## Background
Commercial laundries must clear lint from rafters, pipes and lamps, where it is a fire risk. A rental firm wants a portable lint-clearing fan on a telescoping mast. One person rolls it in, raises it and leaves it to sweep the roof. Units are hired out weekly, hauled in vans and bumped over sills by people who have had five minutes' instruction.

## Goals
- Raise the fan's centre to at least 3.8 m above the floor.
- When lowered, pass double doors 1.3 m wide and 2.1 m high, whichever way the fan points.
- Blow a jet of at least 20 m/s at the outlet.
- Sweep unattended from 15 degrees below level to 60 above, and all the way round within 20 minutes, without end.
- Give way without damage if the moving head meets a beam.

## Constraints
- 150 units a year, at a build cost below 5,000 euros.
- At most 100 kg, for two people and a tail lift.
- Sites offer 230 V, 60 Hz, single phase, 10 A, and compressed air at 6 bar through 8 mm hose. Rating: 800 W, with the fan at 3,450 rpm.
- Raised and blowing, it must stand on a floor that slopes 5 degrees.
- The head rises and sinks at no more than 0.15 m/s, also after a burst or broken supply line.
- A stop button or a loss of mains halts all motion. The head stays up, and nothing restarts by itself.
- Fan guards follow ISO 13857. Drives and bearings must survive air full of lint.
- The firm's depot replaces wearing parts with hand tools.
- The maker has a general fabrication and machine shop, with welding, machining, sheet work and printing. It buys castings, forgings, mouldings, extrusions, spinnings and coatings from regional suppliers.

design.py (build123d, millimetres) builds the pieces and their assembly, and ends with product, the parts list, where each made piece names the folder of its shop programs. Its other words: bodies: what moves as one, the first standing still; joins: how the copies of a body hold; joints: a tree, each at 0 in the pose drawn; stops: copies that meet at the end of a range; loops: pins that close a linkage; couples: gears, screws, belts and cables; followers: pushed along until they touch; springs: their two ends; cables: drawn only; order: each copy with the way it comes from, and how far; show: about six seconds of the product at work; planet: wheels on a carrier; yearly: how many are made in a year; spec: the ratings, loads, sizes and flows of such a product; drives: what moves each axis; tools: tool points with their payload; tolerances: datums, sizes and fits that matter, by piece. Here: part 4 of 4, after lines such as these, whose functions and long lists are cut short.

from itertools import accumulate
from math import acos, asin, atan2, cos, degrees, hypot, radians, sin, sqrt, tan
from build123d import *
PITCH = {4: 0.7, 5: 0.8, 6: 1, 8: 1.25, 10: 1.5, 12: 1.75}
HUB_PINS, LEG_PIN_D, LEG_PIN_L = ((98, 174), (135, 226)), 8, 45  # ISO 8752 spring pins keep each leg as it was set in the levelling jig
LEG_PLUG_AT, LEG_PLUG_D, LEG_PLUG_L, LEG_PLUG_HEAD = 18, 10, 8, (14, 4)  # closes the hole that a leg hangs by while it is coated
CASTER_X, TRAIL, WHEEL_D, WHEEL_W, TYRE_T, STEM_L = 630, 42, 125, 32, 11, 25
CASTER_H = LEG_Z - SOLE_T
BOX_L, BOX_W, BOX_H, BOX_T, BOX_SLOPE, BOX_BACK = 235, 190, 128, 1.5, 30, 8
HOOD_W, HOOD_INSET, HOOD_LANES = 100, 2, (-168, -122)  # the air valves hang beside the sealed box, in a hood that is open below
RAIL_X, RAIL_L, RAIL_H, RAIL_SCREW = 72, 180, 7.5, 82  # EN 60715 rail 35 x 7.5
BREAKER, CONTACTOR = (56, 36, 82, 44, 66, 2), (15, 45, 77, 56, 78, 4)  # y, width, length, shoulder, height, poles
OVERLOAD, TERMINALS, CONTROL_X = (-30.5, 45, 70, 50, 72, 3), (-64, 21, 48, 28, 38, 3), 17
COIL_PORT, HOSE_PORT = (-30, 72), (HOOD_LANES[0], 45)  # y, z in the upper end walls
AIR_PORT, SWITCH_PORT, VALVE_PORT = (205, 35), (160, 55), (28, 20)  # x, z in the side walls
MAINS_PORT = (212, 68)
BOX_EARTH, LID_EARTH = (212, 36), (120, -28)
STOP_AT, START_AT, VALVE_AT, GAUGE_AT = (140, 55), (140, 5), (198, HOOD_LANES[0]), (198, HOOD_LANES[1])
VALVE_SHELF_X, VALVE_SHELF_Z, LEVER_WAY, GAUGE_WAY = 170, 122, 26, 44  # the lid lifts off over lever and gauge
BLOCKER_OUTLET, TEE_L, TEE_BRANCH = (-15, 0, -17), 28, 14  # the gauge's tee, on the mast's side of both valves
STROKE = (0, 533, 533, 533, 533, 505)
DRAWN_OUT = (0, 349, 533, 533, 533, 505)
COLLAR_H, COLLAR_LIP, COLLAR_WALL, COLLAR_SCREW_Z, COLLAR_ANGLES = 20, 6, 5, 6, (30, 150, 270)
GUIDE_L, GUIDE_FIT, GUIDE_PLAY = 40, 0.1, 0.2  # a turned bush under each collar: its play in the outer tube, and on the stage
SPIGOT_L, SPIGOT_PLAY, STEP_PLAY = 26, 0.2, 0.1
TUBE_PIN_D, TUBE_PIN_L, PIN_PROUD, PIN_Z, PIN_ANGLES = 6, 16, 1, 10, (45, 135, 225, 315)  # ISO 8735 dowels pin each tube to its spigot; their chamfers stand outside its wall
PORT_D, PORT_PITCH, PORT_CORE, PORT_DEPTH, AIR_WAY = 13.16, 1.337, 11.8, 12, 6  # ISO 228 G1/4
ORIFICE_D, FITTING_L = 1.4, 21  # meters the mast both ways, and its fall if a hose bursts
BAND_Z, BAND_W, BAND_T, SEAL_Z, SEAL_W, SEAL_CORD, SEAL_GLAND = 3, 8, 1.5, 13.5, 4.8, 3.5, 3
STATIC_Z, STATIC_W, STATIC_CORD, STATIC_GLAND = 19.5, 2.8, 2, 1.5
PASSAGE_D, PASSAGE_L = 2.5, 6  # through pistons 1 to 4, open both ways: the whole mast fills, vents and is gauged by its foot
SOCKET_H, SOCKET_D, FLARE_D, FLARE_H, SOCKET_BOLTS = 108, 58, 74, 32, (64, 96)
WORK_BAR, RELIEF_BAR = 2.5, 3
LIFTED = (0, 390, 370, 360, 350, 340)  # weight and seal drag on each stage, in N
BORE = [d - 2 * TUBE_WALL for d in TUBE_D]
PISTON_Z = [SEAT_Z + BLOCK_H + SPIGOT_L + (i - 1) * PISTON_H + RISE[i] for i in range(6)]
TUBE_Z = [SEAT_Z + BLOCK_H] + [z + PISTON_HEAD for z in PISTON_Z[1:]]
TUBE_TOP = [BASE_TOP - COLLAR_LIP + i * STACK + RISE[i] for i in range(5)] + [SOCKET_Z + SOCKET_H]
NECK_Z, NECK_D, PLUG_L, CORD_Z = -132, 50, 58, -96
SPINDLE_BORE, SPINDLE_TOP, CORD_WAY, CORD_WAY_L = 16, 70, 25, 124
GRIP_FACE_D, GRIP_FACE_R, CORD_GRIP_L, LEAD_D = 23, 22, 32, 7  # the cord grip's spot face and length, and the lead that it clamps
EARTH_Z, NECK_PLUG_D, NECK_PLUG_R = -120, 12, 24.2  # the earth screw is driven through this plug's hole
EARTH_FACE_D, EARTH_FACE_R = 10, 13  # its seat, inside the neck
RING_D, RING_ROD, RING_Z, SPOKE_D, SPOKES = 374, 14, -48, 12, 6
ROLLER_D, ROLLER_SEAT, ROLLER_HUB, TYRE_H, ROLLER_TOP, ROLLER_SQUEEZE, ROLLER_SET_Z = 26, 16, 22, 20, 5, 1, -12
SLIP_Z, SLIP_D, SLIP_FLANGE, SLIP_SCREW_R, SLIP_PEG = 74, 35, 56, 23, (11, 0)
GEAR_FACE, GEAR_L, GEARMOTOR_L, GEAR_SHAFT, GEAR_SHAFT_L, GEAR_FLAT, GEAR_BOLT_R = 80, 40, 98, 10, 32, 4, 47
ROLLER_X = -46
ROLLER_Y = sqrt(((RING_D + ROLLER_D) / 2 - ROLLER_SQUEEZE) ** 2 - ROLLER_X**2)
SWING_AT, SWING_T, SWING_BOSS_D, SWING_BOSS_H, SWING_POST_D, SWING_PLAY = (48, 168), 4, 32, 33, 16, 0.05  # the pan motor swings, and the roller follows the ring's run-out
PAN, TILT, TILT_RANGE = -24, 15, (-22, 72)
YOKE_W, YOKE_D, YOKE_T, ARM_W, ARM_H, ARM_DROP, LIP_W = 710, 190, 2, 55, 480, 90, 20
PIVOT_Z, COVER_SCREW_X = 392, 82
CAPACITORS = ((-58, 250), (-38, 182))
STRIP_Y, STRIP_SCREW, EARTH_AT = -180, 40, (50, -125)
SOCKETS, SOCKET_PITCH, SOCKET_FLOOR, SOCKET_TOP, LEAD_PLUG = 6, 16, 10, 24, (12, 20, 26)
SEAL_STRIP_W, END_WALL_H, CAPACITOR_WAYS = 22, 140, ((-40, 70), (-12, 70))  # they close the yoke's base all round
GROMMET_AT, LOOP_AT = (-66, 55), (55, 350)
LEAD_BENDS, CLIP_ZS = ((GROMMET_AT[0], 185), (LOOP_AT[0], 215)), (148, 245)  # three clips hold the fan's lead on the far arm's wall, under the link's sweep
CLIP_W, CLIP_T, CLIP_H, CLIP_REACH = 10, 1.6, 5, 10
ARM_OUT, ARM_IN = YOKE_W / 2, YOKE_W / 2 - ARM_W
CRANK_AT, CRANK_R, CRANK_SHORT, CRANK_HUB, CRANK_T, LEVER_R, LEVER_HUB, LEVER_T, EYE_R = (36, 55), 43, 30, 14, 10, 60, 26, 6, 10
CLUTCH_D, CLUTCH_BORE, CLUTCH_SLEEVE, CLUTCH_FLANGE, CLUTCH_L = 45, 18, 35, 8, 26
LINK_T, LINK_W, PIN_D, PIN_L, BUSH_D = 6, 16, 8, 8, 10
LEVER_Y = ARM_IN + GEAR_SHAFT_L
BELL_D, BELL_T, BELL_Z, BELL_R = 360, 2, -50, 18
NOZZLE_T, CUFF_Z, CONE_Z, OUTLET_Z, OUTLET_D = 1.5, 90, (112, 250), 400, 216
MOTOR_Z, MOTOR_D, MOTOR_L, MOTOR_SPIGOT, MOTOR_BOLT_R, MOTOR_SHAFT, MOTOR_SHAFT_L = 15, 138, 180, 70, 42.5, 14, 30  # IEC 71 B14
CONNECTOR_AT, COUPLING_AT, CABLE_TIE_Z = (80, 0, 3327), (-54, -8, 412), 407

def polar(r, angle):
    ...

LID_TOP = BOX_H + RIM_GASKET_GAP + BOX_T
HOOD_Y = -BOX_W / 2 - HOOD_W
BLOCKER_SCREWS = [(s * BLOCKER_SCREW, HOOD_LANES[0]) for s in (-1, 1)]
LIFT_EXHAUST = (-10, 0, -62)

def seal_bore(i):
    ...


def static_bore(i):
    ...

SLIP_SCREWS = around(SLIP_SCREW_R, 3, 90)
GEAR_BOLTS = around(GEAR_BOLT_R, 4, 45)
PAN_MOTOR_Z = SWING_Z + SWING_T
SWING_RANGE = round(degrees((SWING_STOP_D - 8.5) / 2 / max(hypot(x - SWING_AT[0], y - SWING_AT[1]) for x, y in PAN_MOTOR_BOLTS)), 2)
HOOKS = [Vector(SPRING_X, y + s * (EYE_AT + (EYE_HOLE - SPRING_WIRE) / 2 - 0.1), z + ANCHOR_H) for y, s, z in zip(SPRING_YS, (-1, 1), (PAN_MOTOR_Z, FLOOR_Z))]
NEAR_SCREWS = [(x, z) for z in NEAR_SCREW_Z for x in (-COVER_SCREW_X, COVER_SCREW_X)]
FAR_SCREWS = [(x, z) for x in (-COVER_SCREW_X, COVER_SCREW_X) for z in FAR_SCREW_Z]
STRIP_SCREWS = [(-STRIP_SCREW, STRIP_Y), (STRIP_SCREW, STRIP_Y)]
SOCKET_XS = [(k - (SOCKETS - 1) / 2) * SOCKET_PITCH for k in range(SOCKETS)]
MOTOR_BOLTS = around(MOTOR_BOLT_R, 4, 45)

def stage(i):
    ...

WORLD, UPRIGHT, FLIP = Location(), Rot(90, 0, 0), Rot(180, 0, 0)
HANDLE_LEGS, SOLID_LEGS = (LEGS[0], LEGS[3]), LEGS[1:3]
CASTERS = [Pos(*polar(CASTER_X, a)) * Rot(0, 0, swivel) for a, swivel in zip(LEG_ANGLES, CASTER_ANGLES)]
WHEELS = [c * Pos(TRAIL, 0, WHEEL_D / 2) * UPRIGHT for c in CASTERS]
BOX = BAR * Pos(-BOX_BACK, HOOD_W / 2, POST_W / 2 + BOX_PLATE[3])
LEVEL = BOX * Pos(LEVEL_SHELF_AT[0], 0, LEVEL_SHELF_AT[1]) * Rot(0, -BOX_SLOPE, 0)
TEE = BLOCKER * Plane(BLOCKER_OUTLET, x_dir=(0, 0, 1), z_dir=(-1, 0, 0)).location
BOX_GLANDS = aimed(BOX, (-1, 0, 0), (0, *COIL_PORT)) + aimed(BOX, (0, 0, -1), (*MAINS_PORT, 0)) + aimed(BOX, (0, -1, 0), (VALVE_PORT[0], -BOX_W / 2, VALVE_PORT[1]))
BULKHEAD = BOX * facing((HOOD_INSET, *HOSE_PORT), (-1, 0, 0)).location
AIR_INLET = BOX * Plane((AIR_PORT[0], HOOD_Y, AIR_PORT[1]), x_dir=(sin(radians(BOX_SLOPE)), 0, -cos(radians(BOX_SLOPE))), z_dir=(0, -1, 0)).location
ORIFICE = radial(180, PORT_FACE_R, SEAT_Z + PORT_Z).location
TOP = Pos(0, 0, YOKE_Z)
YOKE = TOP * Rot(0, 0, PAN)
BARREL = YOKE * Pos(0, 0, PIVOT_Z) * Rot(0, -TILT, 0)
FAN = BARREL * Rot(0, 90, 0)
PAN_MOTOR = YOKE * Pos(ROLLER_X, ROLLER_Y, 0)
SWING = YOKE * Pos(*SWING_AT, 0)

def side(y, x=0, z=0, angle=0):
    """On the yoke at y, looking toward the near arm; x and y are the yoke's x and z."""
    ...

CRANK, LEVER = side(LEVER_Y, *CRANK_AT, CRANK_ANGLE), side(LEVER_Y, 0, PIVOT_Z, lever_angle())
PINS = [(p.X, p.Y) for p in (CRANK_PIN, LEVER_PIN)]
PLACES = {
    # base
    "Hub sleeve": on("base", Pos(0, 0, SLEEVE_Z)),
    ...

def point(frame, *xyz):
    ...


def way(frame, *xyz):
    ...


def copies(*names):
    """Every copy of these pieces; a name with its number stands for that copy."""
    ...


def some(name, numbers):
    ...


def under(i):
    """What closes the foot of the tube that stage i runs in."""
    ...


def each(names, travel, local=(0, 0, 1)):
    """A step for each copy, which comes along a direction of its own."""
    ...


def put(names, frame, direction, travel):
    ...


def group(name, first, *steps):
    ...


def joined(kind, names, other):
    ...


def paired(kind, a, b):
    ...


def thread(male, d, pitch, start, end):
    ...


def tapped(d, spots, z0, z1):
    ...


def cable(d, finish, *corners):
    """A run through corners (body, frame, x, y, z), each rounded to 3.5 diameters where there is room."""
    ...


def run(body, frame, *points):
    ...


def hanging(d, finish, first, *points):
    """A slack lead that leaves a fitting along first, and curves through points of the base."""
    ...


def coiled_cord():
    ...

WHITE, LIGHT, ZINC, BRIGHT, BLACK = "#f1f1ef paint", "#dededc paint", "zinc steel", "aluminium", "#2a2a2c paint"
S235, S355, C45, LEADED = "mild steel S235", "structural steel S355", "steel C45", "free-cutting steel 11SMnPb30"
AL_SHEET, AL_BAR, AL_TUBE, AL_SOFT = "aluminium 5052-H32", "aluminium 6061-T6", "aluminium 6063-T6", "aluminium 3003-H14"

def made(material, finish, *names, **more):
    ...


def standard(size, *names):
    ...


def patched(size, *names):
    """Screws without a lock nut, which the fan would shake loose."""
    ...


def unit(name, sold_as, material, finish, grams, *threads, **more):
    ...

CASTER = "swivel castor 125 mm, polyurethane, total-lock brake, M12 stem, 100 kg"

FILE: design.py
GEARMOTOR = "synchronous gear motor 80 mm, 230 V 15 W, 1800:1, 1 rpm, 8 N m"
FAN_MOTOR = "induction motor IEC 71 B14, two-pole, 230 V 0.55 kW 3450 rpm, totally enclosed, with capacitor and hand-reset thermal cut-out"
SLIP_RING = "slip ring capsule, 4 ways, 250 V 15 A, with its leads"
TILT_BALL = "spherical plain bearing GE 20, 20 x 35 x 16, PTFE lined and sealed"
CLUTCH = f"friction slip hub {CLUTCH_D} x {CLUTCH_L}, bore {CLUTCH_BORE} with keyway, set to 8 N m"
PANEL_THREAD, NECK_THREAD = thread(True, 22, 1, (0, 0, 0), (0, 0, -14)), thread(True, 22, 1, (0, 0, 0), (0, 0, 10))
BULKHEAD_THREAD = thread(True, 16, 1.5, (0, 0, 0), (0, 0, -14))

PIECES = {
    **made(S235, ZINC, "Hub sleeve", "Hub cheek", "Cheek tie", "Seat plate", "Steady ring", "Shoe sole", "Shoe cheek"),
    **made(S235, ZINC, "Stop sector", "Stop plate", "Stop post", "Tilt crank", "Tilt lever", "Tilt link"),
    **made(S235, LIGHT, "Leg", "Solid leg", "Leg sleeve", "Shoe sleeve", "Leg cap", "Post foot", "Post", "Brace", "Cross bar", "Grip", "Box plate"),
    **made(AL_BAR, "#b4b4b4 paint", "Ring hub", "Ring spoke", "Ring rim"),
    **made(AL_SHEET, "#c4c4c4 paint", "Control box", "Air hood", "Valve shelf", "Level shelf", "Box lid"),
    **made(AL_SHEET, "#55555a paint", "Inlet guard"),
    **made("foam", "black rubber", "Lid gasket", "Base gasket", "Near gasket", "Pivot gasket", "Far gasket"),
    **made("felt", "grey felt", "Felt seal", "Shaft felt", *[f"Wiper {i}" for i in range(1, 6)]),
    **made("rubber NBR", "black rubber", "Roller tyre", "Buffer"),
    **made(AL_TUBE, BLACK, "Base tube"),
    **made(AL_TUBE, BRIGHT, *[f"Stage tube {i}" for i in range(1, 6)]),
    **made(AL_BAR, BRIGHT, "Foot block", "Head socket", "Pan housing", "Pan cap", "Swing boss", "Tilt housing", "Impeller hub", *[f"{n} {i}" for n in ("Piston", "Collar") for i in range(1, 6)]),
    **made("acetal (POM)", "white plastic", *[f"{n} {i}" for n in ("Stop sleeve", "Guide bush") for i in range(1, 6)]),
    **made(C45, ZINC, "Pan spindle"),
    **made(S355, ZINC, "Near trunnion", "Far trunnion"),
    **made(LEADED, ZINC, "Pan spacer", "Roller hub", "Swing post"),
    **made("spring steel", ZINC, "Roller spring"),
    **made(AL_SHEET, WHITE, "Yoke base", "Yoke bed", "Near arm", "Far arm", "End wall", "Seal strip", "Base cover", "Near cover", "Pivot cover", "Far cover", "Barrel", "Trunnion pad", "Guide vane"),
    **made(AL_SHEET, WHITE, "Outlet tube", "Spine disc", "Straightener", "Outlet guard"),
    **made(AL_SHEET, BRIGHT, "Torque bracket", "Swing plate", "Impeller blade"),
    **made(AL_SOFT, WHITE, "Inlet bell", "Nozzle"),
    **made(AL_BAR, WHITE, "Seat tube", "Spine tube", "Motor seat", "Trunnion boss"),
    **standard("ISO4017 M10x55", "Leg bolt"),
    **standard("ISO4017 M8x70", "Socket bolt"),
    **standard("ISO4017 M8x50", "Shoe bolt"),
    **standard("ISO4017 M6x45", "Trunnion bolt"),
    **standard("ISO7380 M6x30", "Near housing screw"),
    **standard("ISO7380 M5x10", "Earth stud"),
    **standard("ISO7380 M4x12", "Guard screw"),
    **standard("ISO7380 M5x10 with nylon patch", "Lid screw"),
    **standard("ISO7380 M5x8 with nylon patch", "Collar screw"),  # pins through tube and bush; they come out at each change of seals
    **patched("ISO4017 M8x100", "Post bolt"),
    **patched("ISO4017 M8x20", "Block bolt", "Swing bolt"),
    **patched("ISO4017 M5x16", "Hub screw"),
    **patched("ISO7380 M6x20", "Far housing screw"),
    **patched("ISO7380 M6x16", "Pan housing screw", "Fan motor screw"),
    **patched("ISO7380 M6x10", "Stop screw"),
    **patched("ISO7380 M6x8", "Box screw"),
    **patched("ISO7380 M5x16", "Gearmotor screw"),
    **patched("ISO7380 M5x10", "Cover screw"),
    **patched("ISO4762 M5x16", "Pan motor screw"),
    **patched("ISO7380 M5x8", "Rail screw"),
    **patched("ISO7380 M5x6", "Balance screw"),
    **patched("ISO7380 M4x16", "Pan cap screw"),
    **patched("ISO7380 M4x10", "Fitting screw", "Earth screw"),
    **patched("ISO7380 M4x8", "Outlet screw", "Valve screw"),
    **patched("ISO7380 M4x6", "Slip ring screw", "Bracket screw"),
    **patched("ISO4026 M6x10", "Ring set screw"),
    **patched("ISO4026 M5x10", "Crank set screw"),
    **patched("ISO4026 M5x6", "Roller set screw"),
    **standard("TAPPING 4.2x9.5", "Nozzle screw"),
    **standard("ISO7040 M12", "Caster nut"),
    **standard("ISO7040 M10", "Leg nut"),
    **standard("ISO7040 M8", "Shoe nut", "Socket nut"),
    **standard("ISO7040 M6", "Near housing nut", "Trunnion nut"),
    **standard("ISO7040 M5", "Earth nut"),
    **standard("ISO10511 M4", "Guard nut", "Clip nut"),
    **standard("STUD M4x10", "Clip stud"),  # flush, under the coat
    **standard("CLINCH M5", "Cover nut", "Lid nut"),
    **standard("CLINCH M6", "Far housing nut"),
    **standard("GLAND M16", "Cable gland"),
    **standard(f"ORING {static_bore(0)}x{STATIC_CORD}", "Block seal"),
    **{f"Piston seal {i}": {"bought": f"ORING {seal_bore(i)}x{SEAL_CORD}", "material": "rubber NBR"} for i in range(1, 6)},
    **{f"Spigot seal {i}": {"bought": f"ORING {static_bore(i)}x{STATIC_CORD}", "material": "rubber NBR"} for i in range(1, 6)},
    **{f"Guide band {i}": {"bought": f"PTFE guide band {BAND_W} x {BAND_T}, cut for a {BORE[i - 1]:.0f} mm bore", "material": "PTFE", "finish": "brown plastic", "grams": 6, "flexible": True} for i in range(1, 6)},
    **unit("Caster stem", CASTER, "steel", ZINC, 170, thread(True, 12, 1.75, (0, 0, CASTER_H), (0, 0, CASTER_H + STEM_L))),
    **unit("Caster fork", CASTER, "steel", ZINC, 510),
    **unit("Caster wheel", CASTER, "PA6", "#c8c8c8 plastic", 230),
    **unit("Caster tyre", CASTER, "TPU", "#5a5a5a rubber", 140),
    **unit("Leg pin", f"slotted spring pin ISO 8752 {LEG_PIN_D} x {LEG_PIN_L}", "spring steel", ZINC, 10),
    **unit("Leg plug", f"ribbed blanking plug {LEG_PLUG_D}", "LDPE", "black plastic", 1),
    **unit("Square plug", "ribbed tube plug 25 x 25", "LDPE", "#dededc plastic", 5),
    **unit("Round plug", "ribbed tube plug 22", "LDPE", "#dededc plastic", 3),
    **unit("Mounting rail", "DIN rail 35 x 7.5, EN 60715", "steel", ZINC, 60),
    **unit("Earth-leakage breaker", "RCBO circuit breaker, 2 poles, 230 V 10 A, 30 mA", "PA6 V0", "light grey plastic", 210),
    **unit("Contactor", "contactor 9 A, 230 V coil, with holding contact", "PA6 V0", "dark grey plastic", 320),
    **unit("Overload relay", "thermal overload relay 4 to 6 A, set to 4.2 A, 230 V, self-resetting, with a normally closed contact", "PA6 V0", "dark grey plastic", 130),
    **unit("Terminal block", "rail terminal block L, N and earth, 4 mm2; the earth clamps the rail", "PA6 V0", "grey plastic", 40),
    **unit("Main switch", "main switch, 2 poles, 230 V 16 A, 22 mm", "PA6 V0", "#3a3a3a plastic", 90, PANEL_THREAD),
    **unit("Stop button", "emergency stop button, latching mushroom, 230 V 6 A, 22 mm", "PA6 V0", "#c0281e plastic", 60, PANEL_THREAD),
    **unit("Start button", "push button, normally open, 230 V 6 A, 22 mm", "PA6 V0", "#d8d8d8 plastic", 40, PANEL_THREAD),
    **unit("Pressure gauge", "panel pressure gauge 40 mm, 0 to 4 bar", "brass", "chrome", 70, PANEL_THREAD),
    **unit("Lift valve", "hand lever valve 3/3, closed centre, spring centred, with push-in ports and M22 x 1 panel neck", "aluminium", "#3a3a3a paint", 170, NECK_THREAD, thread(False, 10, 1, (-18, 0, -50), (-9, 0, -50)),
           thread(False, 10, 1, LIFT_EXHAUST, Vector(LIFT_EXHAUST) + (0, 0, 9))),
    **unit("Relief valve", f"relief valve {RELIEF_BAR} bar, M10 x 1", "brass", "brass", 30, thread(True, 10, 1, (0, 0, 0), (0, 0, -7))),
    **unit("Filter regulator", f"filter regulator with automatic drain, push-in ports and M22 x 1 panel neck, set to {WORK_BAR} bar", "aluminium", "grey paint", 200, NECK_THREAD),
    **unit("Blocking valve", "solenoid valve 2/2, normally closed both ways, 230 V 5 W, IP65, with lead, hand override, push-in inlet and M10 x 1 outlet", "aluminium", "black paint", 180,
           *tapped(4, [(x, 0) for x, _ in BLOCKER_SCREWS], 0, -10), thread(False, 10, 1, BLOCKER_OUTLET, Vector(BLOCKER_OUTLET) + (9, 0, 0))),
    **unit("Gauge tee", "push-in swivel run tee, M10 x 1 to 6 mm, with a 4 mm branch", "brass", "nickel", 18, thread(True, 10, 1, (0, 0, 0), (0, 0, -7))),
    **unit("Panel nut", "panel nut M22 x 1", "brass", "nickel", 10, thread(False, 22, 1, (0, 0, 0), (0, 0, 5))),
    **unit("Gland nut", "gland lock nut M16 x 1.5", "brass", "nickel", 5, thread(False, 16, 1.5, (0, 0, 0), (0, 0, 4))),
    **unit("Hose bulkhead", "push-in bulkhead fitting 8 to 6 mm, M16 x 1.5", "brass", "nickel", 35, BULKHEAD_THREAD),
    **unit("Air inlet", "push-in bulkhead elbow 8 to 6 mm, M16 x 1.5", "brass", "#3a3a3a plastic", 50, BULKHEAD_THREAD),
    **unit("Exhaust silencer", "sintered silencer, M10 x 1", "brass", "bronze", 12, thread(True, 10, 1, (0, 0, 0), (0, 0, -7))),
    **unit("Foot orifice", f"straight push-in fitting 8 mm, G1/4 with sealing ring and inside hexagon, fixed {ORIFICE_D} mm orifice", "brass", "nickel", 30, thread(True, PORT_D, PORT_PITCH, (0, 0, 0), (0, 0, -9))),
    **unit("Hose coupling", "quick coupling for 8 mm hose, shutting both ways", "brass", "chrome", 60),
    **unit("Cable tie", "cable tie 4.8 x 370", "PA6", "white plastic", 3, flexible=True),
    **unit("Mains plug", "mains plug 230 V 16 A with earth", "PA6 V0", "#4a4a4a plastic", 90),
    **unit("Cord grip", "cable gland M16 x 1.5 with sealing ring, saddle clamp and bell mouth, for 6 to 8 mm cord, EN 62444 anchorage type B", "brass", "nickel", 45, thread(True, 16, 1.5, (0, 0, 0), (0, 0, -8))),
    **unit("Neck plug", f"taper plug DIN 906 M{NECK_PLUG_D} x 1.5", "steel", "blackened steel", 6, thread(True, NECK_PLUG_D, 1.5, (0, 0, 0), (0, 0, -10))),
    **unit("Cable clip", f"rubber-lined P-clip DIN 3016 for {LEAD_D} mm cable, M4", "steel", ZINC, 4),
    **unit("Cord connector", "locking in-line cord connector, 3 poles with earth, 250 V 16 A", "PA6 V0", "#e4e4e4 plastic", 80),
    **unit("Tube pin", f"dowel pin ISO 8735 {TUBE_PIN_D} m6 x {TUBE_PIN_L}, with M4 drawing thread", "steel", "steel", 3),
    **unit("Pan bearing inner", "ball bearing 6006-2RS C3, 30 x 55 x 13", "bearing steel", "steel", 40),
    **unit("Pan bearing outer", "ball bearing 6006-2RS C3, 30 x 55 x 13", "bearing steel", "steel", 80),
    **unit("Tilt bearing inner", TILT_BALL, "bearing steel", "steel", 35),
    **unit("Tilt bearing outer", TILT_BALL, "bearing steel", "steel", 30),
    **unit("Support ring", "support washer DIN 988 20 x 28 x 2", "steel", "steel", 5),
    **unit("Lock nut", "shaft lock nut KM6, M30 x 1.5, self-locking", "steel", "steel", 43, thread(False, 30, 1.5, (0, 0, 0), (0, 0, 7))),
    **unit("Slip ring rotor", SLIP_RING, "PA6 V0", "black plastic", 30),
    **unit("Slip ring stator", SLIP_RING, "aluminium", "black paint", 70, *tapped(4, SLIP_SCREWS, SLIP_Z + 5, SLIP_Z)),
    **unit("Gearmotor", GEARMOTOR, "aluminium", "grey paint", 2200, *tapped(5, GEAR_BOLTS, 0, 16)),
    **unit("Gearmotor shaft", GEARMOTOR, "steel", "steel", 35),
    **unit("Swing bush", "sintered bronze flanged bush 16 x 20 x 12", "sintered bronze", "bronze", 11),
    **unit("Spring anchor", "anchor post for tension springs, with swivel eye, M5, thread lock", "steel", ZINC, 5, thread(True, 5, PITCH[5], (0, 0, 0), (0, 0, -SWING_T))),
    **unit("Socket strip", f"distribution block with {SOCKETS} keyed, finger-safe sockets and an earth lead, 250 V 16 A", "PA6 V0", "black plastic", 60, *tapped(4, [(x, 0) for x, _ in STRIP_SCREWS], 0, 9)),
    **unit("Lead plug", "keyed, latching, finger-safe plug, 4 poles, 250 V 16 A", "PA6 V0", "white plastic", 8),
    **unit("Capacitor", "motor run capacitor 1.5 uF 450 V, potted, with sheathed lead", "PP", "white plastic", 30, *tapped(4, [(0, 0)], 0, 10)),
    **unit("Grommet", "sealing grommet 16 x 7", "rubber", "black rubber", 2),
    **unit("Lead grommet", "sealing grommet 16 x 4", "rubber", "black rubber", 2),
    **unit("Cover spacer", "spacer washer 5.3 x 10 x 2", "steel", ZINC, 1),
    **unit("Clutch key", "parallel key DIN 6885 B 6 x 6 x 20", "steel", "steel", 6),
    **unit("Clutch hub", CLUTCH, "steel", "blackened steel", 170, thread(True, CLUTCH_SLEEVE, 1.5, (0, 0, CLUTCH_L), (0, 0, CLUTCH_FLANGE + LEVER_T))),
    **unit("Clutch nut", f"adjusting nut of the {CLUTCH}", "steel", "blackened steel", 50, thread(False, CLUTCH_SLEEVE, 1.5, (0, 0, 4), (0, 0, 12))),
    **unit("Link bush", "sintered bronze bush 8 x 10 x 8", "sintered bronze", "bronze", 2),
    **unit("Shoulder screw", "shoulder screw ISO 7379 8 x 8, M6, thread lock", "steel", "blackened steel", 10, thread(True, 6, 1, (0, 0, 0), (0, 0, -9.5))),
    **unit("Fan motor", FAN_MOTOR, "aluminium", "#55555a paint", 6700, *tapped(6, MOTOR_BOLTS, 0, -13)),
    **unit("Fan motor shaft", FAN_MOTOR, "steel", "steel", 145, *tapped(5, [(0, 0)], MOTOR_SHAFT_L, MOTOR_SHAFT_L - 15)),
    **unit("Hub washer", "wide washer 5.3 x 25 x 2", "steel", ZINC, 7),
}

BODIES = {}
for piece_name, piece_places in PLACES.items():
    for number, (body_name, _) in enumerate(piece_places, 1):
        BODIES.setdefault(body_name, []).append(f"{piece_name}-{number}")

JOINS = [
    # MIG on the steel, TIG on the aluminium
    *joined("weld", "Hub cheek", "Hub sleeve-1"), *joined("weld", "Hub cheek", "Seat plate-1"),
    *[[f"{between}-{(k + 1) // 2}", f"{cheek}-{k}", "weld"] for between, cheek in (("Cheek tie", "Hub cheek"), ("Shoe sole", "Shoe cheek")) for k in range(1, 9)],
    ["Steady ring-1", "Hub sleeve-1", "weld"],
    *[[f"{sleeve}-{k}", f"Leg-{(k + 1) // 2}", "weld"] for sleeve in ("Leg sleeve", "Shoe sleeve") for k in range(1, 5)],
    *paired("weld", "Leg cap", "Leg"), *paired("weld", "Post", "Post foot"), *paired("weld", "Brace", "Post"), *paired("weld", "Grip", "Brace"),
    *joined("weld", ["Brace", "Box plate"], "Cross bar-1"),
    *joined("weld", ["Air hood", "Valve shelf", "Level shelf"], "Control box-1"), *joined("weld", ["Valve shelf", "Level shelf"], "Air hood-1"),
    *joined("weld", "Ring spoke", "Ring hub-1"), *joined("weld", "Ring spoke", "Ring rim-1"),
    *joined("weld", ["Yoke bed", "Near arm", "Far arm", "Seal strip"], "Yoke base-1"),
    ["End wall-1", "Near arm-1", "weld"], ["Seal strip-1", "End wall-1", "weld"], ["Seal strip-2", "Far arm-1", "weld"],  # seal welds, dressed flush under the gaskets
    ["Swing boss-1", "Swing plate-1", "weld"], ["Stop sector-1", "Near trunnion-1", "weld"],
    *joined("weld", ["Guide vane", "Motor seat"], "Seat tube-1"), *joined("weld", ["Guide vane", "Inlet bell", "Trunnion pad"], "Barrel-1"), *paired("weld", "Trunnion boss", "Trunnion pad"),
    *joined("weld", ["Straightener", "Spine disc"], "Spine tube-1"), *joined("weld", ["Straightener", "Nozzle"], "Outlet tube-1"),  # the cone's seam is dressed flush
    *joined("weld", "Impeller blade", "Impeller hub-1"),
    ["Cable tie-1", "Base tube-1", "tie"], ["Cable tie-1", "Hose coupling-1", "tie"],
    *[[f"Wiper {i}-1", f"Collar {i}-1", "glue"] for i in range(1, 6)],
    *[[f"Square plug-{k}", tube, "press"] for k, tube in enumerate(copies("Post", "Brace"), 1)], *paired("press", "Round plug", "Grip"),
    *[[f"Leg plug-{k}", end, "press"] for k, end in enumerate(copies("Leg cap", "Solid leg"), 1)],
    *[[f"Leg pin-{2 * k - j}", other, "press"] for k, leg in enumerate(("Leg-1", "Solid leg-1", "Solid leg-2", "Leg-2"), 1) for j in (0, 1) for other in (leg, *some("Hub cheek", (2 * k - 1, 2 * k)))],
    *[[f"Tube pin-{4 * i + k}", under(i + 1), "press"] for i in range(6) for k in range(1, 5)], *joined("press", "Clip stud", "Far arm-1"),
    *joined("press", "Lid nut", "Control box-1"), *joined("press", some("Cover nut", range(1, 9)), "Yoke base-1"),
    *joined("press", some("Cover nut", range(9, 15)), "Near arm-1"), *joined("press", [*some("Cover nut", range(15, 23)), "Far housing nut"], "Far arm-1"),
    *joined("press", "Pan bearing outer", "Pan housing-1"),  # the inner rings slide on, and the lock nut clamps them
    *paired("press", "Tilt bearing outer", "Tilt housing"),  # the trunnions slide into their balls
    *joined("press", "Link bush", "Tilt link-1"), *joined("press", "Swing bush", "Swing boss-1"), *joined("snap", "Lead plug", "Socket strip-1"),
    *joined("snap", ["Earth-leakage breaker", "Contactor", "Overload relay", "Terminal block"], "Mounting rail-1"),
    ["Lid gasket-1", "Box lid-1", "glue"], *joined("glue", "Base gasket", "Base cover-1"), ["Near gasket-1", "Near cover-1", "glue"], ["Pivot gasket-1", "Pivot cover-1", "glue"], ["Far gasket-1", "Far cover-1", "glue"],
    ["Felt seal-1", "Pan cap-1", "glue"], ["Roller tyre-1", "Roller hub-1", "glue"], *paired("glue", "Buffer", "Stop post"),
]

X, Y, Z, NX, NY, NZ = (1, 0, 0), (0, 1, 0), (0, 0, 1), (-1, 0, 0), (0, -1, 0), (0, 0, -1)


def moves(frame, *runs):
    return [[round(v, 2) for v in (frame * Pos(*r)).position - frame.position] for r in runs]


def under_lips():
    """The arms' clinch nuts go in through the opening and under the lip."""
    return [{"put": [f"Cover nut-{k}"], "path": moves(YOKE, (0, -3, 0), (-0.25 * x, 0, 0), (0, 25, 0))} for k, (x, _) in enumerate(NEAR_SCREWS + FAR_SCREWS, 9)]


def close_tube(i):
    """The piston, or the foot block, goes into the foot of tube i; both are reamed together, and pinned through the stop sleeve."""
    plug = (f"Piston {i}", put(f"Guide band {i}", WORLD, NZ, 15), put(f"Piston seal {i}", WORLD, Z, 40), put(f"Spigot seal {i}", WORLD, Z, 10)) if i else ("Foot block", put("Block seal", WORLD, Z, 10))
    sleeve = [put(f"Stop sleeve {i}", WORLD, Z, TUBE_TOP[5] - TUBE_Z[i] + 5)] if i else []
    return [group(f"plug {i}", *plug), put(f"@plug {i}", WORLD, NZ, SPIGOT_L + 5), *sleeve, *each(some("Tube pin", range(4 * i + 1, 4 * i + 5)), TUBE_PIN_L + 2)]


def sheathe(i):
    """Tube i comes down over the stages: their seal enters by its ramp, and never meets the collar's holes."""
    return [put(f"Stage tube {i}" if i else "Base tube", WORLD, Z, TUBE_TOP[5] - TUBE_Z[i] + 5), *close_tube(i)]


def cap_tube(i):
    above = TUBE_TOP[5] - TUBE_TOP[i - 1]
    return [put(f"Guide bush {i}", WORLD, Z, above + GUIDE_L + 5), group(f"collar {i}", f"Collar {i}", put(f"Wiper {i}", WORLD, Z, 5)), put(f"@collar {i}", WORLD, Z, above + COLLAR_H + 5),
            *each(some("Collar screw", range(3 * i - 2, 3 * i + 1)), 12)]


ORDER = [
    # hub, legs and casters
    {"put": ["Hub sleeve-1"]}, *each("Hub cheek", 40, X), *each("Cheek tie", 40, X), put("Seat plate", WORLD, NZ, 20),
    put("Steady ring", WORLD, Z, 20),
    *[step for k, leg in enumerate(HANDLE_LEGS, 1) for step in (group(f"leg {k}", f"Leg-{k}", *each([f"Leg cap-{k}", *[f"{n} sleeve-{2 * k - j}" for n in ("Leg", "Shoe") for j in (0, 1)]], 35)), put(f"@leg {k}", leg, X, 110))],
    *each("Solid leg", 110, X),
    *[step for k in range(1, 5) for step in (group(f"shoe {k}", f"Shoe sole-{k}", put(some("Shoe cheek", (2 * k - 1, 2 * k)), WORLD, Z, 10)), put(f"@shoe {k}", WORLD, NZ, 70))],
    # the base is bolted up in a levelling jig, its four soles in one plane and the hub's seat parallel to it; there cheeks and legs are drilled together, and pinned
    *each("Shoe bolt", 55), *each("Shoe nut", 16), *each("Leg bolt", 60), *each("Leg nut", 15), *each("Leg pin", 50), *each("Leg plug", 10),
    *[put([f"Caster {part}-{k}" for part in ("stem", "fork", "wheel", "tyre")], WORLD, NZ, 30) for k in range(1, 5)], put("Caster nut", WORLD, Z, 70),
    # mast
    group("mast", "Stage tube 5", *close_tube(5), *[step for i in (4, 3, 2, 1, 0) for step in sheathe(i)], *[step for i in range(1, 6) for step in cap_tube(i)]),
    put("@mast", WORLD, Z, 240), put("Block bolt", WORLD, NZ, 22), *each("Foot orifice", 12),
    put("Hose coupling", WORLD, NX, 20), {"put": ["Cable tie-1"], "in_place": "tied"},
    # handle and control box
    group("handle", "Cross bar", put("Box plate", BOX, Z, 10), put("Brace-1", WORLD, Y, 10), put("Brace-2", WORLD, NY, 10), *each("Grip", 10), put("Post", WORLD, NX, 10),
          put("Post foot", WORLD, NZ, 10), *each("Square plug", 20), *each("Round plug", 20)),
    put("@handle", WORLD, Z, 20), put("Post bolt", WORLD, NZ, 105),
    group("box", "Control box", put("Air hood", BOX, NY, 10), put(["Level shelf", "Valve shelf"], BOX, Z, 50), *each("Lid nut", 5)), put("@box", BOX, Z, 10), put("Box screw", BOX, Z, 135), put("Mounting rail", BOX, Z, 135), put("Rail screw", BOX, Z, 135),
    *each([*some("Cable gland", (1, 2, 3)), "Hose bulkhead", "Air inlet", "Earth stud-2"], 16), *each([*some("Gland nut", (1, 2, 4, 5)), "Earth nut-2"], 14),
    {"put": ["Gland nut-3"], "path": moves(BOX, (0, 12, 0), (0, 0, 130))}, *each("Main switch", 50), *each("Panel nut-6", 50),
    *each(["Earth-leakage breaker", "Contactor", "Overload relay", "Terminal block"], 130),
    *each("Pressure gauge", 30), *each("Panel nut-3", 30), group("lift valve", "Lift valve", *each(["Relief valve", "Exhaust silencer"], 9)), put("@lift valve", BOX, NZ, 45),
    *each("Filter regulator", 45, NZ), group("blocking valve", "Blocking valve", *each("Gauge tee", 9)), put("@blocking valve", LEVEL, NZ, 45), *each([*some("Panel nut", (4, 5)), "Valve screw"], 40),
    group("lid", "Box lid", put("Lid gasket", BOX, NZ, 40), *each(["Stop button", "Start button"], 50), *each(some("Panel nut", (1, 2)), 50), *each(["Earth stud-3", "Earth nut-3"], 12)),
    put("@lid", BOX, Z, 100), *each("Lid screw", 12), put("Mains plug", WORLD, Z, 10),
    # spindle and ring
    put("Head socket", WORLD, Z, SOCKET_H + 5), put("Pan spindle", WORLD, Z, PLUG_L + 5), *each("Socket bolt", 75), *each("Socket nut", 16),
    group("ring", "Ring hub", put("Ring spoke", WORLD, Z, 20), put("Ring rim", WORLD, Z, 20)), put("@ring", WORLD, Z, 135), *each("Ring set screw", 12),
    # yoke
    group("pan bearings", "Pan housing", put(["Pan bearing inner-2", "Pan bearing outer-2"], WORLD, NZ, 90), put("Pan spacer", WORLD, NZ, 75), put(["Pan bearing inner-1", "Pan bearing outer-1"], WORLD, NZ, 20),
          group("pan cap", "Pan cap", put("Felt seal", WORLD, Z, 10)), put("@pan cap", WORLD, NZ, 10), put("Pan cap screw", WORLD, NZ, 20)),
    group("yoke", "Yoke base", put("Yoke bed", WORLD, Z, 115), put("Near arm", YOKE, NY, 10), put("Far arm", YOKE, Y, 10), put("End wall", YOKE, Y, 10), put("Seal strip", WORLD, Z, 40),
          *each(some("Cover nut", range(1, 9)), 5), *under_lips(), *each("Far housing nut", 5), *each("Clip stud", 12, NZ), *each(["Grommet", "Lead grommet"], 10),
          put("@pan bearings", WORLD, NZ, 70), put("Pan housing screw", WORLD, Z, 20),
          {"put": ["Gearmotor-2", "Gearmotor shaft-2"], "path": moves(YOKE, (0, -60, 0), (0, 0, 110))}, put("Gearmotor screw", YOKE, Y, 20),
          put("Swing post", WORLD, Z, 110), *each("Swing bolt", 25), put("Shaft felt", WORLD, Z, 110), *each("Spring anchor-2", 110),
          group("swing", "Swing plate", put("Swing boss", WORLD, Z, 10), *each(["Swing bush", "Spring anchor-1"], 14), put(["Gearmotor-1", "Gearmotor shaft-1"], WORLD, Z, 40), *each("Pan motor screw", 20)),
          put("@swing", WORLD, Z, 140), *each(["Hub washer-3", "Hub screw-3"], 70), {"put": ["Roller spring-1"], "in_place": "threaded"},
          group("roller", "Roller hub", put("Roller tyre", WORLD, NZ, 25)), put("@roller", WORLD, NZ, 30), *each("Roller set screw", 8),
          *each("Socket strip", 115), *each(["Capacitor", "Stop post"], 55), *each(["Fitting screw", "Stop screw", "Earth stud-1", "Earth nut-1"], 12),
          group("near bearing", "Tilt housing-1", put(["Tilt bearing inner-1", "Tilt bearing outer-1"], YOKE, Y, 15)), put("@near bearing", YOKE, Y, 55),
          put("Stop plate", YOKE, Y, 40), *each("Near housing screw", 33), *each("Near housing nut", 12), *each("Buffer", 15)),
    put("@yoke", WORLD, Z, 110), put("Lock nut", WORLD, Z, 55), put(["Slip ring rotor", "Slip ring stator"], WORLD, Z, 55), put("Torque bracket", WORLD, Z, 110),
    put(["Slip ring screw", "Bracket screw"], WORLD, Z, 30),
    # the slip ring's leads hang down the spindle: the earth lead's eye is screwed on inside the neck, and the sheathed lead leaves by the cord grip
    *each("Earth screw", NECK_D), *each(["Neck plug", "Cord grip"], 12), put("Cord connector", WORLD, X, 10), *each("Lead plug", 105),
    group("near trunnion", "Near trunnion", put("Stop sector", YOKE, NY, 35)), put("@near trunnion", YOKE, Y, 55),
    group("near cover", "Near cover", put("Near gasket", YOKE, NY, 5), put(some("Cover spacer", range(1, 5)), YOKE, NY, 5)), put("@near cover", YOKE, Y, 150),
    group("pivot cover", "Pivot cover", put("Pivot gasket", YOKE, NY, 5), put(some("Cover spacer", (5, 6)), YOKE, NY, 5)), {"put": ["@pivot cover"], "path": moves(YOKE, (0, 10, 0), (0, 0, 30))},
    put(some("Cover screw", range(9, 15)), YOKE, Y, 12), *each(["Cable gland-4", "Gland nut-6", "Cable clip", "Clip nut"], 10),
    # fan
    # the welded wheel is clocked on its bore, its tips are dressed to size, and it is balanced with the screws in its web
    group("impeller", "Impeller hub", *each("Impeller blade", 10, X), put("Balance screw", FAN, Z, 50)),
    group("nozzle", "Spine tube", put("Spine disc-1", FAN, NZ, 10), put("Spine disc-2", FAN, Z, 10), *each("Straightener", 10, X), put("Outlet tube", FAN, Z, 160), put("Nozzle", FAN, NZ, 15),
          put("Outlet guard", FAN, Z, 10), *each("Outlet screw", 14)),
    # seat and barrel are welded on one centring jig, which keeps the tip gap even; then the seat is bored to H7 for the motor's spigot
    group("fan", "Seat tube", put("Motor seat", FAN, Z, 25), *each("Guide vane", 10, X), put("Barrel", FAN, Z, 60), put("Inlet bell", FAN, NZ, 10), *each("Trunnion pad", 10, X), *each("Trunnion boss", 10),
          put(["Fan motor", "Fan motor shaft"], FAN, NZ, 105), put("Fan motor screw", FAN, Z, 20), *each("Inlet guard", 190, Y), *each(["Guard screw", "Guard nut"], 14),
          put("@impeller", FAN, Z, 100), *each(["Hub washer-1", "Hub screw-1"], 60), put("@nozzle", FAN, Z, 25), *each("Nozzle screw", 12)),
    {"put": ["@fan"], "path": moves(YOKE, (0, 35, 0), (0, 0, 350))},
    put("Far trunnion", YOKE, Y, 195), *each("Trunnion bolt", 55), *each("Trunnion nut", 12),
    group("far bearing", "Tilt housing-2", put(["Tilt bearing inner-2", "Tilt bearing outer-2"], YOKE, NY, 15)), put("@far bearing", YOKE, Y, 55), put("Far housing screw", YOKE, Y, 25), put("Support ring", YOKE, Y, 40),
    # tilt linkage
    put("Clutch key", YOKE, Y, 40), group("clutch", "Clutch hub", put("Tilt lever", YOKE, Y, 20), put("Clutch nut", YOKE, Y, 15)), put("@clutch", YOKE, Y, 40), *each(["Hub washer-2", "Hub screw-2"], 40),
    group("crank", "Tilt crank", *each("Crank set screw", 12)), put("@crank", YOKE, Y, 35),
    group("link", "Tilt link", put("Link bush", YOKE, Y, 10)), put("@link", YOKE, Y, 25), put("Shoulder screw", YOKE, Y, 20),
    group("far cover", "Far cover", put("Far gasket", YOKE, NY, 5), put(some("Cover spacer", range(7, 15)), YOKE, NY, 5)),
    put("@far cover", YOKE, Y, 10), put(some("Cover screw", range(15, 23)), YOKE, Y, 12),
    group("base cover", "Base cover", put("Base gasket", WORLD, NZ, 25)), {"put": ["@base cover"], "path": moves(YOKE, (0, 0, 30), (220, 0, 0))}, *each(some("Cover screw", range(1, 9)), 12),
]


def hinge(name, on_body, moves, frame, **more):
    return {"name": name, "type": "hinge", "on": on_body, "moves": moves, "at": point(frame, 0, 0, 0), "axis": way(frame, *Z), **more}


def thrust(i, bar):
    return round(bar / 10 * 3.1416 * BORE[i - 1] ** 2 / 4)


def lift_speed(i):
    """What the orifice and the pistons' passages pass from the regulator, as a rise in mm/s under the weight that stage i carries."""
    throat = (ORIFICE_D**-4 + (i - 1) * PASSAGE_D**-4) ** -0.25
    supply, load = 1 + WORK_BAR, 1 + WORK_BAR * LIFTED[i] / thrust(i, WORK_BAR)
    free_air = 0.8 * 198e3 * 3.1416 * throat**2 / 4 * supply * sqrt(1 - max(0, (load / supply - 0.53) / 0.47) ** 2)
    return round(free_air / load / (3.1416 * BORE[i - 1] ** 2 / 4), -1)


def in_box(d, finish, *points):
    return cable(d, finish, *run("base", BOX, *points))


def in_hood(d, finish, *points):
    """Points of the box, or ("level", x, y, z) of the level shelf."""
    return cable(d, finish, *[("base", LEVEL, *p[1:]) if p[0] == "level" else ("base", BOX, *p) for p in points])


def in_yoke(d, *points):
    return cable(d, "black rubber", *run("yoke", YOKE, *points))

def to_plug(k, z):
    """Comes down from the height z on plug k of the socket strip."""
    return [(SOCKET_XS[k], STRIP_Y, z), (SOCKET_XS[k], STRIP_Y, YOKE_T + SOCKET_FLOOR + LEAD_PLUG[2])]


def terminal(device, end, pole=None):
    """A pole's screw at the upper (-1) or lower (1) end of a device on the rail; without a pole, that of its coil or contact."""
    y, width, length, shoulder, height, poles = device
    if pole is None:
        return RAIL_X + end * CONTROL_X, y, BOX_T + RAIL_H + height
    return RAIL_X + end * (length / 2 - 5), y + (pole - (poles - 1) / 2) * width / poles, BOX_T + RAIL_H + shoulder


def wire(finish, start, top, *points):
    """Rises from a terminal to the height top, and goes on through points."""
    return in_box(2 if finish == CONTROL else 2.5, finish, start, (*start[:2], top), *points)


def bridge(finish, start, end, top):
    return wire(finish, start, top, (*end[:2], top), end)


PAN_RATIO = (RING_D - ROLLER_SQUEEZE) / (ROLLER_D - ROLLER_SQUEEZE)
LIVE, NEUTRAL, EARTH, CONTROL, AIR = "brown rubber", "blue rubber", "green and yellow rubber", "red rubber", "blue plastic"
BUTTON_Z, (MAST_LANE, SUPPLY_LANE) = LID_TOP - 48, HOOD_LANES
VALVE_LEAD = [(VALVE_PORT[0], y, VALVE_PORT[1]) for y in (-76, -87)]

product = {
    "name": "Portable lint-clearing fan robot on a pneumatic telescoping mast",
    "yearly": 150,
    "pieces": PIECES,
    "bodies": BODIES,
    "joins": JOINS,
    "joints": [
        *[hinge(f"swivel {k}", "base", f"fork {k}", c * Pos(0, 0, CASTER_H - 14)) for k, c in enumerate(CASTERS, 1)],
        *[hinge(f"wheel {k}", f"fork {k}", f"wheel {k}", w) for k, w in enumerate(WHEELS, 1)],
        *[{"name": f"lift {i}", "type": "slide", "on": stage(i - 1), "moves": stage(i), "at": [0, 0, TUBE_TOP[i - 1]], "axis": Z, "range": [-DRAWN_OUT[i], STROKE[i] - DRAWN_OUT[i]]} for i in range(1, 6)],
        hinge("connector", "stage 5", "connector", Pos(CONNECTOR_AT), slack=True),  # hangs in its cord, and swings every way
        hinge("pan", "stage 5", "yoke", YOKE),
        hinge("swing", "yoke", "swing", SWING * Pos(0, 0, PAN_MOTOR_Z), range=[-SWING_RANGE, SWING_RANGE]),
        hinge("pan roller", "swing", "roller", PAN_MOTOR),
        hinge("tilt", "yoke", "barrel", side(0, 0, PIVOT_Z), range=[a - TILT for a in TILT_RANGE]),  # the crank sweeps 92 degrees of it; the buffers stand just beyond
        hinge("tilt crank", "yoke", "crank", CRANK),
        hinge("tilt link", "crank", "link", side(LEVER_Y + PIN_L / 2, *PINS[0])),
        hinge("impeller", "barrel", "impeller", FAN * Pos(0, 0, MOTOR_Z)),
    ],
    "loops": [{"between": ["link", "barrel"], "at": point(side(LEVER_Y + PIN_L / 2, *PINS[1]), 0, 0, 0), "axis": way(YOKE, *NY)}],
    "couples": [{"follows": "pan", "drive": "pan roller", "between": ["Ring rim-1", "Roller tyre-1"], "friction": True, "planet": True, "ratio": round(1 / PAN_RATIO, 4)}],
    "followers": [{"joint": "swing", "between": ["Roller tyre-1", "Ring rim-1"], "toward": 1}],
    "springs": [{"copy": "Roller spring-1", "from": ["yoke", point(YOKE, *HOOKS[1])], "to": ["swing", point(YOKE, *HOOKS[0])]}],
    "stops": [
        *[{"joint": f"lift {i}", "at": -DRAWN_OUT[i], "between": [f"Piston {i}-1", under(i)]} for i in range(1, 6)],
        *[{"joint": f"lift {i}", "at": STROKE[i] - DRAWN_OUT[i], "between": [f"Stop sleeve {i}-1", f"Guide bush {i}-1"]} for i in range(1, 6)],
    ],
    "drives": [
        *[{"joint": f"lift {i}", "by": [f"Stage tube {i - 1}-1" if i > 1 else "Base tube-1", f"Piston {i}-1"], "rated": thrust(i, WORK_BAR), "peak": thrust(i, RELIEF_BAR), "speed": lift_speed(i)} for i in range(1, 6)],
        {"joint": "pan roller", "by": ["Gearmotor-1", "Gearmotor shaft-1"], "rated": 8, "peak": 10, "speed": 6},  # one turn of the head in 15 minutes; the roller slips if it is held
        {"joint": "tilt crank", "by": ["Gearmotor-2", "Gearmotor shaft-2"], "rated": 8, "peak": 10, "speed": 6},
        {"joint": "impeller", "by": ["Fan motor-1", "Fan motor shaft-1"], "rated": 1.5, "peak": 3.5, "speed": 3450 * 6},
    ],
    "tools": [{"on": "Outlet tube-1", "at": point(FAN, 0, 0, OUTLET_Z), "payload_kg": 0}],
    # Supply: 230 V 60 Hz, 10 A, from the plug by the dark lead (3 x 1.5 mm2) to the main switch, the earth-leakage breaker, the contactor and the overload relay.
    # Coil: live, the relay's contact, the stop button, the start button with the holding contact across it, the coil, neutral.
    # Blocking valve: 230 V, 5 W, from behind the stop button to neutral, by its own lead through the box's side.
    # Stop, or a loss of mains, cuts all three motors and shuts the mast's line, so that the mast neither rises nor sinks while nothing leaks; no motor restarts by itself.
    # Head: 230 V, 4.1 A, from the terminal block by the coiled cord, the connector and the slip ring with its leads to the socket strip (all 3 x 1 mm2; earth takes two of the ring's ways).
    # From the strip, each by a keyed plug: fan motor, 3.8 A, by the far arm's clips and the loop at its trunnion; pan and tilt gearmotors, 0.15 A each; their two capacitors. Box, lid, spindle and yoke have an earth lead each.
    # Air: shop air by the light lead to the filter regulator (2.5 bar), the lift valve with its relief (3 bar), the blocking valve, the gauge's tee, the hose, the coupling, the foot orifice and the pistons' passages.
    # Drain, relief and exhaust open into the hood, and out of its open underside. A sheathed cable is drawn to one terminal
    "cables": [
        coiled_cord(),
        cable(LEAD_D, "black rubber", ("connector", Pos(CONNECTOR_AT), 0, 0, 34), *run("stage 5", TOP, (CONNECTOR_AT[0], 0, CORD_Z), (-3, 0, CORD_Z), (-3, 0, SPINDLE_TOP - 12))),
        cable(2.5, EARTH, *run("stage 5", TOP, (2.5, 4.5, SPINDLE_TOP - 12), (2.5, 4.5, CORD_Z + 35), (0, EARTH_FACE_R - 3, CORD_Z), (0, EARTH_FACE_R - 2, EARTH_Z + 3))),
        in_yoke(7, (0, -SLIP_D / 2, 96), (0, -120, 96), *to_plug(3, 96)),
        in_yoke(2.5, (EARTH_AT[0] - 5, STRIP_Y + LEAD_PLUG[1] / 2 + 1.5, 20), (EARTH_AT[0] - 5, -150, 20), (*EARTH_AT, 30), (*EARTH_AT, 8)),
        cable(6, "black rubber", *run("yoke", YOKE, *to_plug(2, 76)[::-1], (-62, -100, 80), (-62, 90, 80)), *run("swing", YOKE, (ROLLER_X, 120, 80), (ROLLER_X, ROLLER_Y - 38, 80))),
        in_yoke(6, *to_plug(5, 66)[::-1], (66, -90, 66), (66, 120, 66), (50, 165, 70), (50, ARM_IN - GEARMOTOR_L, 70)),
        *[in_yoke(4, *to_plug(k, way_z)[::-1], (way_x, -270, way_z), (way_x, -330, way_z), (x + shift, -330, 130), (x + shift, -330, z - sqrt(15**2 - shift**2)))
          for k, ((way_x, way_z), (x, z), shift) in enumerate(zip(CAPACITOR_WAYS, CAPACITORS, (-6, 6)))],
        cable(7, "black rubber", *run("yoke", YOKE, *to_plug(4, 82)[::-1], (48, -90, 82), (48, 60, 82), (2, 140, 101), (2, 246, 101), (GROMMET_AT[0], 256, GROMMET_AT[1]), (GROMMET_AT[0], 338, GROMMET_AT[1]),
                                      *[(x, ARM_IN + YOKE_T + CLIP_H, z) for x, z in ((GROMMET_AT[0], CLIP_ZS[0] - 22), *LEAD_BENDS, (LOOP_AT[0], CLIP_ZS[1] + 22))], (LOOP_AT[0], 338, LOOP_AT[1]), (LOOP_AT[0], 240, LOOP_AT[1]), (0, 225, 290)),
              *run("barrel", BARREL, (-105, 215, -40), (-105, 165, 0), (-105, 108, 0))),
        in_box(8, "black rubber", (*MAINS_PORT, 8), (*MAINS_PORT, SWITCH_PORT[1]), (SWITCH_PORT[0] + 9.5, MAINS_PORT[1], SWITCH_PORT[1])),
        *[wire(core, terminal(BREAKER, 1, pole), 72, (128, y, 72), (128, y, SWITCH_PORT[1]), (SWITCH_PORT[0] - 9.5, y, SWITCH_PORT[1])) for core, pole, y in ((LIVE, 0, 50), (NEUTRAL, 1, 65))],
        bridge(LIVE, terminal(BREAKER, -1, 0), terminal(CONTACTOR, -1, 3), 78), bridge(NEUTRAL, terminal(BREAKER, -1, 1), terminal(CONTACTOR, -1, 2), 88),
        bridge(LIVE, terminal(CONTACTOR, 1, 3), terminal(OVERLOAD, 1, 0), 92), bridge(NEUTRAL, terminal(CONTACTOR, 1, 2), terminal(OVERLOAD, 1, 2), 84),
        bridge(LIVE, terminal(OVERLOAD, -1, 0), terminal(OVERLOAD, -1, 1), 70),  # all three of the relay's heaters carry the current
        wire(LIVE, terminal(OVERLOAD, 1, 1), 70, (116, -36, 70), (116, -57, 58), (91, -57, 58), terminal(TERMINALS, 1, 2)),
        bridge(NEUTRAL, terminal(OVERLOAD, -1, 2), terminal(TERMINALS, 1, 1), 94),
        *[wire(core, terminal(TERMINALS, -1, pole), COIL_PORT[1], (26, terminal(TERMINALS, -1, pole)[1], COIL_PORT[1]), (26, *COIL_PORT), (8, *COIL_PORT)) for pole, core in enumerate((EARTH, NEUTRAL, LIVE))],
        bridge(EARTH, (*MAINS_PORT, 8), (*BOX_EARTH, 10), 26),
        wire(EARTH, terminal(TERMINALS, 1, 0), 52, (125, -71, 52), (125, -71, 6), (125, BOX_EARTH[1], 6), (BOX_EARTH[0] - 4, BOX_EARTH[1], 6)),
        # The lid's four wires lie in loops, with 200 mm to spare: it lifts off and is laid aside.
        wire(EARTH, (*BOX_EARTH, 10), 20, (222, 10, 20), (222, -70, 20), (160, -70, 20), (*LID_EARTH, 20), (*LID_EARTH, LID_TOP - 10)),
        bridge(CONTROL, terminal(CONTACTOR, -1, 3), terminal(OVERLOAD, -1), 104),
        wire(CONTROL, terminal(OVERLOAD, 1), 102, (124, -40, 102), (124, -40, 38), (225, -40, 38), (225, 25, 38), (150, 25, 38), (*STOP_AT, 38), (*STOP_AT, BUTTON_Z)),
        in_box(2, CONTROL, (STOP_AT[0], STOP_AT[1] - 9.5, 95), (START_AT[0], START_AT[1] + 9.5, 95)),
        wire(CONTROL, terminal(CONTACTOR, 1, 0), 75, (122, -2, 75), (122, -2, 32), (150, -25, 32), (225, -25, 32), (225, 1, 32), (137, 1, 32), (137, 1, BUTTON_Z)),
        wire(CONTROL, terminal(CONTACTOR, 1), 100, (120, 15, 100), (120, 15, 27), (150, -15, 27), (225, -15, 27), (225, 9, 27), (143, 9, 27), (143, 9, BUTTON_Z)),
        bridge(CONTROL, terminal(CONTACTOR, 1), terminal(CONTACTOR, -1, 0), 97), bridge(CONTROL, terminal(CONTACTOR, -1), terminal(CONTACTOR, -1, 2), 96),
        wire(CONTROL, terminal(CONTACTOR, 1, 0), 110, (20, -2, 110), (20, -2, 20), (20, -60, 20), *VALVE_LEAD),
        wire(NEUTRAL, terminal(CONTACTOR, -1, 2), 78, (15, 21, 78), (15, 21, 24), (15, -60, 24), *VALVE_LEAD),
        wire(EARTH, terminal(TERMINALS, -1, 0), 48, (VALVE_PORT[0], -68, 48), (VALVE_PORT[0], -68, VALVE_PORT[1]), VALVE_LEAD[1]),
        in_hood(5, "black rubber", ("level", -15, MAST_LANE, -44), ("level", -40, MAST_LANE, -44), (VALVE_PORT[0], -160, VALVE_PORT[1]), VALVE_LEAD[1]),
        in_hood(6, AIR, (AIR_PORT[0], HOOD_Y + 14, AIR_PORT[1]), (AIR_PORT[0], SUPPLY_LANE, AIR_PORT[1]), (160, SUPPLY_LANE, AIR_PORT[1]), ("level", 76, SUPPLY_LANE, -19), ("level", 20, SUPPLY_LANE, -19)),
        in_hood(6, AIR, ("level", -20, SUPPLY_LANE, -19), ("level", -52, SUPPLY_LANE, -19), (50, -148, 12), (172, -148, 12), (190, -128, 72), (190, MAST_LANE + 13, 72)),
        cable(4, AIR, *run("base", TEE, (TEE_BRANCH, 0, TEE_BRANCH), (34, 0, TEE_BRANCH)), *run("base", LEVEL, (0, -148, 12), (36, -146, 10)),
              *run("base", BOX, (158, -136, 82), (*GAUGE_AT, 82), (*GAUGE_AT, VALVE_SHELF_Z + BOX_T - 24))),
        in_hood(6, AIR, (VALVE_AT[0] - 18, MAST_LANE, 105), ("level", 45, MAST_LANE, -13), ("level", 15, MAST_LANE, -13)),
        cable(6, AIR, *run("base", TEE, (0, 0, TEE_L), (0, 0, TEE_L + 8)), *run("base", BOX, (26, *HOSE_PORT), (HOOD_INSET + 14, *HOSE_PORT))),
        hanging(8, "#e6e6e6 plastic", way(BULKHEAD, *Z), point(BULKHEAD, 0, 0, 16), (410, -116, 1026), (326, -106, 991), (276, -98, 938), (211, -84, 809), (103, -70, 691), (-10, -62, 622), (-46, -36, 565),
                (*COUPLING_AT[:2], 490), (*COUPLING_AT[:2], COUPLING_AT[2] + 44)),
        hanging(8, "#3a3a3a rubber", NZ, (*COUPLING_AT[:2], COUPLING_AT[2] - 12), (-76, -10, 305), (-102, -10, 205), (-120, -4, 120), point(ORIFICE, 16, 0, FITTING_L + 46),
                point(ORIFICE, 0, 0, FITTING_L + 16), point(ORIFICE, 0, 0, FITTING_L)),
        hanging(8, "#ececec plastic", NZ, point(AIR_INLET, 28, 0, 16), (639, -160, 687), (636, -160, 559), (599, -160, 445), (563, -160, 346), (546, -160, 190), (500, -150, 60), (490, -180, 6),
                (550, -280, 5), (520, -560, 5), (380, -850, 5), (162, -852, 5), (9, -828, 5), (-91, -935, 5), (-138, -1136, 5)),
        hanging(9, "black rubber", way(BOX_GLANDS[1], *Z), point(BOX_GLANDS[1], 0, 0, -8), *[point(BOX_GLANDS[1], 0, 0, z) for z in (26, 50)], (605, 105, 760), (668, 50, 508), (647, -30, 275), (624, -120, 94), (585, -300, 15), (500, -620, 15),
                (385, -960, 15), (320, -1050, 20), (265, -1055, 20)),
    ],
    "order": ORDER,
    "show": [
        {"move": {"lift 1": STROKE[1] - DRAWN_OUT[1]}, "seconds": 0.4},
        {"move": {"pan roller": round(360 * PAN_RATIO), "tilt crank": 720, "impeller": 7200}, "seconds": 3.6, "steady": True},
        *[{"move": {f"lift {i}": -DRAWN_OUT[i]}, "seconds": 0.25} for i in range(5, 0, -1)],  # the smallest stage sinks first, and the largest rises first
        *[{"move": {f"lift {i}": STROKE[i] - DRAWN_OUT[i]}, "seconds": 0.2} for i in range(1, 6)],
    ],
    "tolerances": {"together": [["Base tube", "Foot block"], *[[f"Stage tube {i}", f"Piston {i}"] for i in range(1, 6)]]},
    "spec": {
        "grams": 85000, "volts": 230, "watts": 800, "rpm": 3450,
        "loads": [{"in": tube, "bar": RELIEF_BAR} for tube in copies("Base tube", *[f"Stage tube {i}" for i in range(1, 5)])],
        "flows": [{"of": "air", "bar": 0.006, "in": point(FAN, 110, 20, BELL_Z + 10), "out": point(FAN, *polar(75, 20), OUTLET_Z - 20), "bore": 20},
                  {"of": "air", "bar": WORK_BAR, "in": point(ORIFICE, 0, 0, FITTING_L - 6), "out": [0, 0, PISTON_Z[5] + 10], "bore": ORIFICE_D}],
    },
}
